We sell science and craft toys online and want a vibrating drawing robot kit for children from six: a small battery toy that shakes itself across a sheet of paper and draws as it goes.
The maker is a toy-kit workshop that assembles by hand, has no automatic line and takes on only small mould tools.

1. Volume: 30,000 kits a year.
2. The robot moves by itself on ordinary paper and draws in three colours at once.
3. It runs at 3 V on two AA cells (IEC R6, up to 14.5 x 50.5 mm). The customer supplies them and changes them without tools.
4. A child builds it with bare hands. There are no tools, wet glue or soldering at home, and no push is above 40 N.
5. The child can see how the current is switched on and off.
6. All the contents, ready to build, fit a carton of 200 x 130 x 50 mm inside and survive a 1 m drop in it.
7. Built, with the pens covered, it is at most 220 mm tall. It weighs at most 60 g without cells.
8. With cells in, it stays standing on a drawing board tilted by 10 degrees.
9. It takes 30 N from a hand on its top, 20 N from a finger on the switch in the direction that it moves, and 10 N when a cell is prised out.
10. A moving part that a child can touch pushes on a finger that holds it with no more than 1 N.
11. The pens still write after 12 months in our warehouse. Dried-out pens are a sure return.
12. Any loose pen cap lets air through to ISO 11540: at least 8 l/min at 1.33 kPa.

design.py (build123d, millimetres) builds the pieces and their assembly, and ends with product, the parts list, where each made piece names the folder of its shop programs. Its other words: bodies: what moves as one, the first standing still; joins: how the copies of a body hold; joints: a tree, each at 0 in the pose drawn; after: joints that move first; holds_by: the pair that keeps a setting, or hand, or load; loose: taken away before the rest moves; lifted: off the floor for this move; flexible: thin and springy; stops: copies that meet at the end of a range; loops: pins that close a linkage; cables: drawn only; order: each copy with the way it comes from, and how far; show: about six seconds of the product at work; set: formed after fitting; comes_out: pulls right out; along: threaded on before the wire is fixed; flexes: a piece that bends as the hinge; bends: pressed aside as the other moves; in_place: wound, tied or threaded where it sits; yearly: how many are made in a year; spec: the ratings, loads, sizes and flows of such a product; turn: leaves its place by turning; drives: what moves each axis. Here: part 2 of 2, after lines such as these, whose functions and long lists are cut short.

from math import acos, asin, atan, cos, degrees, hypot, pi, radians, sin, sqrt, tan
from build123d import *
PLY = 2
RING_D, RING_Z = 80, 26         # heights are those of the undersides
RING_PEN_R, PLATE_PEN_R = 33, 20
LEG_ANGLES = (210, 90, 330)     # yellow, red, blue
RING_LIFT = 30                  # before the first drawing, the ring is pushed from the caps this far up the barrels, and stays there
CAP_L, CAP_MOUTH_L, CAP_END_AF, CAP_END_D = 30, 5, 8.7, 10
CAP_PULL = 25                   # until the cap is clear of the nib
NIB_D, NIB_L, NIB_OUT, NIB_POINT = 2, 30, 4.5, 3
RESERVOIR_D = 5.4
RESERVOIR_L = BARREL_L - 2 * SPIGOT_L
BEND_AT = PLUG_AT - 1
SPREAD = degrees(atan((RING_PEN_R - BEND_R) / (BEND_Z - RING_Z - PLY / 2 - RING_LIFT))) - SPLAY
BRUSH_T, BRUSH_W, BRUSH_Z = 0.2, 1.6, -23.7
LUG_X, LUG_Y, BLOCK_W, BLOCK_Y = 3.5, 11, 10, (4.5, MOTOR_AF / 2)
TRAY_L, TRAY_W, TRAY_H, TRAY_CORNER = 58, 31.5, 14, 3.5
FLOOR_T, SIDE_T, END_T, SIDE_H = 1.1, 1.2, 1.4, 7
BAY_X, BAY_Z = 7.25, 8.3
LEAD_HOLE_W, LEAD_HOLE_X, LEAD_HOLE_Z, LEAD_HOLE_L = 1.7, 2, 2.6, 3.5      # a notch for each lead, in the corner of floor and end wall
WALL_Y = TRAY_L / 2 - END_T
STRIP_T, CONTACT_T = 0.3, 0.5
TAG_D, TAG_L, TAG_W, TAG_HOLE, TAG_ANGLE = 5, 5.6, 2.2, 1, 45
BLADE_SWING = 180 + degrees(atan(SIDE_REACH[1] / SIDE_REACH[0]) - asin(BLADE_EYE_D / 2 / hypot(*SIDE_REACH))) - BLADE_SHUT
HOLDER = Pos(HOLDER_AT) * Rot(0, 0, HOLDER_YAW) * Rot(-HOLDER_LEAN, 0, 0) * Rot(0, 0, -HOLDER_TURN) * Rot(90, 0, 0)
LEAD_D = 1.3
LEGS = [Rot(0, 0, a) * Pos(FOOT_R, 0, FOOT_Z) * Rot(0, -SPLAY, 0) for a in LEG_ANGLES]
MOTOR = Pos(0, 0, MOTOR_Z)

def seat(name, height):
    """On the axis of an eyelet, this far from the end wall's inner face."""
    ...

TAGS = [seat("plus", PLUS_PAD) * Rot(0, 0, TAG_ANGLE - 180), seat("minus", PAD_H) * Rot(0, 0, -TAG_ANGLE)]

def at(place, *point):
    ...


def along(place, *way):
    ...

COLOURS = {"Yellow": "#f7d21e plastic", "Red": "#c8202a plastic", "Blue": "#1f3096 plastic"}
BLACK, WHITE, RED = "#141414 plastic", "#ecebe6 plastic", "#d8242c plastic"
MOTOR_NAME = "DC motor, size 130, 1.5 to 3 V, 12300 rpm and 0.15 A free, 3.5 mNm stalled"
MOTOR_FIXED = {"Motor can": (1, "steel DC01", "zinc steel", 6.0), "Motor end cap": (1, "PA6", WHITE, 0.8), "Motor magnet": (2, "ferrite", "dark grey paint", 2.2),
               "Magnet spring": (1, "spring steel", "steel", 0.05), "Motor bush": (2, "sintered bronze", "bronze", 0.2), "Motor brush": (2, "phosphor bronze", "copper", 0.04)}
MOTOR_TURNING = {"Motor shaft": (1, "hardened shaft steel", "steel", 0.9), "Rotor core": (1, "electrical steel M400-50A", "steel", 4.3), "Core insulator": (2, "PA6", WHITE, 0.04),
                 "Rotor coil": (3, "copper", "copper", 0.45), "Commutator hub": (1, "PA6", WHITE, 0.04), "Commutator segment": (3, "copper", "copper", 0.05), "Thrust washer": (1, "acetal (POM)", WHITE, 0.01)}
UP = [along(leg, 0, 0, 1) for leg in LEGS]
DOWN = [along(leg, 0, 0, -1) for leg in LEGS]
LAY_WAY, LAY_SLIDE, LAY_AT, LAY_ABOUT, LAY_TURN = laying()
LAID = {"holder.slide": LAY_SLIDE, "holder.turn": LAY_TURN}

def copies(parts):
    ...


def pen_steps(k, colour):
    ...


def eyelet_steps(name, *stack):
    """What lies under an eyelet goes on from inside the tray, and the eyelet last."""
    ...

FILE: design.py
def lead(finish, tag, side, bow):
    """Soldered to its tag, out through its notch and along the end wall, then in a loose bow behind the blue pen to a lug of the motor."""
    hole, outside, over = side * LEAD_HOLE_X, TRAY_L / 2 + LEAD_D, LEAD_D * (side < 0)        # the black lead crosses over the red one
    return {"d": LEAD_D, "finish": finish, "through": [
        ["holder", at(tag, TAG_L, 0, STRIP_T + LEAD_D / 2), along(tag, 1, 0, 0)],
        ["holder", at(HOLDER, hole, WALL_Y + END_T / 2, LEAD_HOLE_Z - 0.3), along(HOLDER, 0, 1, 0)],
        ["holder", at(HOLDER, hole + 4, outside, LEAD_HOLE_Z - 0.3 + over), along(HOLDER, 1, 0, 0)],
        ["holder", at(HOLDER, TRAY_W / 2, TRAY_L / 2 + LEAD_D / 2 + over, LEAD_D / 2), along(HOLDER, 1, over / 2, 0)],
        *[["frame", point, way] for point, way in bow],
        ["frame", at(MOTOR, side * (LUG_X + BRUSH_T / 2), LUG_Y - 1, BRUSH_Z), [-0.7, 0, 1]]]}


product = {
    "name": "Vibrating drawing robot",
    "yearly": 30000,
    "pieces": {
        "Ring": {"folder": "ring", "material": "plywood", "finish": "plywood"},
        "Top plate": {"folder": "top_plate", "material": "plywood", "finish": "plywood"},
        **{f"{c} barrel": {"folder": "barrel", "material": "PP", "finish": f} for c, f in COLOURS.items()},
        **{f"{c} cap": {"folder": "cap", "material": "PP", "finish": f} for c, f in COLOURS.items()},
        **{f"{c} nib": {"bought": f"bonded fibre nib {NIB_D} x {NIB_L}", "material": "polyester fibre", "finish": f, "grams": 0.1} for c, f in COLOURS.items()},
        **{f"{c} reservoir": {"bought": f"fibre ink reservoir {RESERVOIR_D} x {RESERVOIR_L}, {c.lower()} water-based ink", "material": "felt", "finish": f, "grams": 1.6}
           for c, f in COLOURS.items()},        # polyester wadding in a film sleeve
        "End plug": {"folder": "end_plug", "material": "PP", "finish": BLACK},
        "Nib holder": {"folder": "nib_holder", "material": "PP", "finish": BLACK},
        "Eccentric": {"folder": "eccentric", "material": "HDPE", "finish": WHITE},
        "Cover": {"folder": "cover", "material": "PP", "finish": WHITE, "set": True},
        **{name: {"bought": MOTOR_NAME, "material": material, "finish": finish, "grams": grams} for name, (_, material, finish, grams) in {**MOTOR_FIXED, **MOTOR_TURNING}.items()},
        "Tray": {"folder": "tray", "material": "ABS", "finish": BLACK},
        "Plus eyelet": {"folder": "plus_eyelet", "material": "brass C260", "finish": "brass", "set": True},
        "Spring eyelet": {"folder": "spring_eyelet", "material": "brass C260", "finish": "brass", "set": True},
        "Cell spring": {"folder": "cell_spring", "material": "spring steel", "finish": "nickel", "flexible": True},
        "Lead tag": {"folder": "lead_tag", "material": "brass C260", "finish": "brass"},
        "Switch contact": {"folder": "switch_contact", "material": "phosphor bronze", "finish": "nickel", "flexible": True},
        "Blade": {"folder": "blade", "material": "spring steel", "finish": "nickel"},
        "Foam pad": {"folder": "foam_pad", "material": "foam", "finish": WHITE},       # PE foam, adhesive on both faces
        "Motor glue": {"bought": "hot-melt glue, EVA resin", "material": "resin", "finish": WHITE, "grams": 0.4},       # EVA, applied from a gun
    },
    "bodies": {"frame": ["Top plate-1"], "ring": ["Ring-1"],
               "holder": ["Tray-1", "Switch contact-1", *[f"{name}-{k}" for name in ("Plus eyelet", "Spring eyelet", "Cell spring", "Lead tag", "Foam pad") for k in (1, 2)]],
               "rotor": [*copies(MOTOR_TURNING), "Eccentric-1"], "blade": ["Blade-1"], **{f"{c} cap": [f"{c} cap-1"] for c in COLOURS},
               **{f"{c} leg": [f"{c} barrel-1", f"{c} reservoir-1", f"Nib holder-{k}", f"{c} nib-1"] for k, c in enumerate(COLOURS, 1)}},
    "joins": [
        *[join for k, c in enumerate(COLOURS, 1) for join in (
            [f"End plug-{k}", f"{c} barrel-1", "press"], [f"Nib holder-{k}", f"{c} barrel-1", "press"], [f"{c} nib-1", f"Nib holder-{k}", "press"], [f"End plug-{k}", "Top plate-1", "press"])],
        ["Motor can-1", "Top plate-1", "press"], ["Motor glue-1", "Motor can-1", "glue"], ["Motor glue-1", "Top plate-1", "glue"],
        ["Eccentric-1", "Motor shaft-1", "press"],
        ["Cover-1", "Top plate-1", "stake"],
        *[[f"{kind} eyelet-{k}", "Tray-1", "stake"] for kind in ("Plus", "Spring") for k in (1, 2)],
        *[[f"Foam pad-{k}", "Tray-1", "glue"] for k in (1, 2)],
    ],
    "joints": [
        {"name": "motor", "type": "hinge", "on": "frame", "moves": "rotor", "at": at(MOTOR, 0, 0, 0), "axis": [0, 0, 1]},
        # The ring is a push fit on all three pens, and carries 0.6 N with cells. Pushed up, it spreads the legs, and stops under the barrels' pips, 25 above the barrels' ends.
        {"name": "ring", "type": "slide", "on": "frame", "moves": "ring", "at": [0, 0, RING_Z], "axis": [0, 0, 1], "range": [0, RING_LIFT], "after": LAID, "holds_by": ["Ring-1", "Red barrel-1"]},
        *[{"name": f"{c} leg", "type": "hinge", "on": "frame", "moves": f"{c} leg", "at": at(leg, 0, 0, BEND_AT), "axis": along(leg, 0, -1, 0), "range": [0, SPREAD], "flexes": f"{c} barrel-1", "holds_by": ["Ring-1", f"{c} barrel-1"]}
          for c, leg in zip(COLOURS, LEGS)],
        # Nothing guides the holder: the builder draws it forwards out of the opening, tips it onto its back and presses it on the ring's three teeth.
        # There its pads stick for good, with 300 mm2, or 90 N against 0.5 N of weight and 3 N of shaking. Their peel-off liners are left out
        {"name": "holder", "type": "turn-slide", "on": "ring", "moves": "holder", "at": LAY_AT, "axis": LAY_WAY, "about": LAY_ABOUT,
         "range": {"slide": [0, LAY_SLIDE], "turn": [0, LAY_TURN]}, "after": {"holder.slide": LAY_SLIDE}, "loose": True},
        # The blade swings from shut, past upright, right over to the side wall. The clinch grips it, and a cell's spring presses the eyelet's head on it.
        {"name": "switch", "type": "hinge", "on": "holder", "moves": "blade", "at": at(seat("pivot", 0), 0, 0, 0), "axis": along(HOLDER, 0, -1, 0),
         "range": [0, BLADE_SWING], "after": LAID, "holds_by": ["Plus eyelet-2", "Blade-1"]},
        # Each cap clicks over the two pips on its nib holder.
        *[{"name": f"{c} cap", "type": "slide", "on": f"{c} leg", "moves": f"{c} cap", "at": at(LEGS[k], 0, 0, CAP_L), "axis": DOWN[k], "range": [0, CAP_PULL],
           "comes_out": True, "lifted": True, "after": {**LAID, "ring": RING_LIFT}, "holds_by": [f"{c} cap-1", f"Nib holder-{k + 1}"]} for k, c in enumerate(COLOURS)],
    ],
    "stops": [{"joint": "switch", "at": 0, "between": ["Blade-1", "Tray-1"]}, {"joint": "switch", "at": BLADE_SWING, "between": ["Blade-1", "Tray-1"]},
              {"joint": "ring", "at": 0, "between": ["Ring-1", "Red cap-1"]}, {"joint": "ring", "at": RING_LIFT, "between": ["Ring-1", "Red barrel-1"]}],
    # Each pen runs through its hole in the ring.
    "loops": [{"between": [f"{c} leg", "ring"], "type": "slot", "along": UP[k], "at": at(Rot(0, 0, LEG_ANGLES[k]), RING_PEN_R, 0, RING_Z + PLY / 2), "axis": along(LEGS[k], 0, -1, 0)}
              for k, c in enumerate(COLOURS)],
    "bends": [["Switch contact-1", "Blade-1"]],
    # Direct drive, 1:1. The eccentric's 3 g mm of unbalance gives 3 N at 9700 rpm, against a weight of 1.0 N with cells, so the nibs skip on every turn.
    "drives": [{"joint": "motor", "by": ["Motor can-1", "Motor shaft-1"], "rated": 0.0006, "peak": 0.0035, "speed": 9700 * 6}],
    # Supply: one rail of 3 V from two AA cells in series, 0.15 A free, 0.5 A shaking, 2.2 A stalled. The user fits the cells; the holder is drawn empty.
    # The motor is the only load; it has no driver, brake, sensor or fuse, and the knife switch is its stop. Leads: 26 AWG, PVC, 150 long, enough for the holder flat on the lowered ring.
    # Circuit: plus eyelet 1, lead tag 1, red lead, brush 1, commutator and coils, brush 2, black lead, lead tag 2, cell spring 1,
    # left cell, plus eyelet 2, blade, switch contact, cell spring 2, right cell, plus eyelet 1.
    "cables": [
        lead(RED, TAGS[0], 1, [([24.5, 25, 84], [0.7, 1, 0.5]), ([34, 45, 105], [0, 0.2, 1]), ([31, 42, 123], [-0.4, -0.5, 1]), ([19, 25, 143], [-0.8, -1, 1])]),
        lead(BLACK, TAGS[1], -1, [([24, 33, 92], [0.5, 0.9, 1]), ([29.5, 43, 110], [0, 0, 1]), ([19, 29, 141], [-0.6, -0.8, 1]), ([4, 15, 155.5], [-1, -0.5, 0.4])]),
    ],
    # The leads are soldered to their tags before the eyelets are set, and to the motor last; no step stands for this
    "order": [
        *[pen_steps(k, c) for k, c in enumerate(COLOURS)],
        {"group": "holder", "steps": [
            {"put": ["Tray-1"]},
            *eyelet_steps("plus", "Lead tag-1", "Plus eyelet-1"),
            *eyelet_steps("minus", "Lead tag-2", "Cell spring-1", "Spring eyelet-1"),
            *eyelet_steps("pivot", "Blade-1", "Plus eyelet-2"),
            *eyelet_steps("contact", "Switch contact-1", "Cell spring-2", "Spring eyelet-2"),
            {"put": ["Foam pad-1", "Foam pad-2"], "from": along(HOLDER, 0, 0, -1), "travel": 10}]},
        {"group": "head", "steps": [
            {"put": ["Top plate-1"]},
            {"put": copies(MOTOR_FIXED) + copies(MOTOR_TURNING), "from": [0, 0, -1], "travel": 40},
            {"put": ["Motor glue-1"], "in_place": "poured"},
            {"put": ["Eccentric-1"], "from": [0, 0, 1], "travel": 10},         # with the shaft's rear end on the bench
            {"put": ["Cover-1"], "from": [0, 0, 1], "travel": 45}]},           # then its tabs are melted flat under the plate
        {"put": ["@head"]},
        *[{"put": [f"@{c} pen"], "from": DOWN[k], "travel": 15} for k, c in enumerate(COLOURS)],
        {"put": ["Ring-1"], "from": [0, 0, -1], "travel": 20},        # over the bare nibs
        *[{"put": [f"{c} cap-1"], "from": DOWN[k], "travel": CAP_PULL} for k, c in enumerate(COLOURS)],
        {"put": ["@holder"], "from": LAY_WAY, "travel": 70},
    ],
    "show": [
        {"move": {"holder.slide": LAY_SLIDE}, "seconds": 0.5},
        {"move": {"holder.turn": LAY_TURN}, "seconds": 0.6},
        {"move": {"ring": RING_LIFT, "switch": 90}, "seconds": 0.8},
        {"move": {f"{c} cap": CAP_PULL for c in COLOURS}, "seconds": 0.6},
        {"move": {"switch": 0}, "seconds": 0.6},
        {"move": {"motor": 3600}, "seconds": 3, "steady": True},
        {"move": {"switch": 75}, "seconds": 0.4},
    ],
    "spec": {"volts": 3, "grams": 56, "size": [RING_D, RING_D, 203],      # the mass is an estimate, without cells
             "loads": [{"joint": "switch", "newtons": 20}, {"on": "Cover-1", "newtons": 30},       # a finger on the blade, a hand on the top
                       {"on": "Tray-1", "newtons": 10, "way": along(HOLDER, 0, 0, 1), "at": at(HOLDER, BAY_X, WALL_Y, BAY_Z)}]},      # a cell is prised out
}
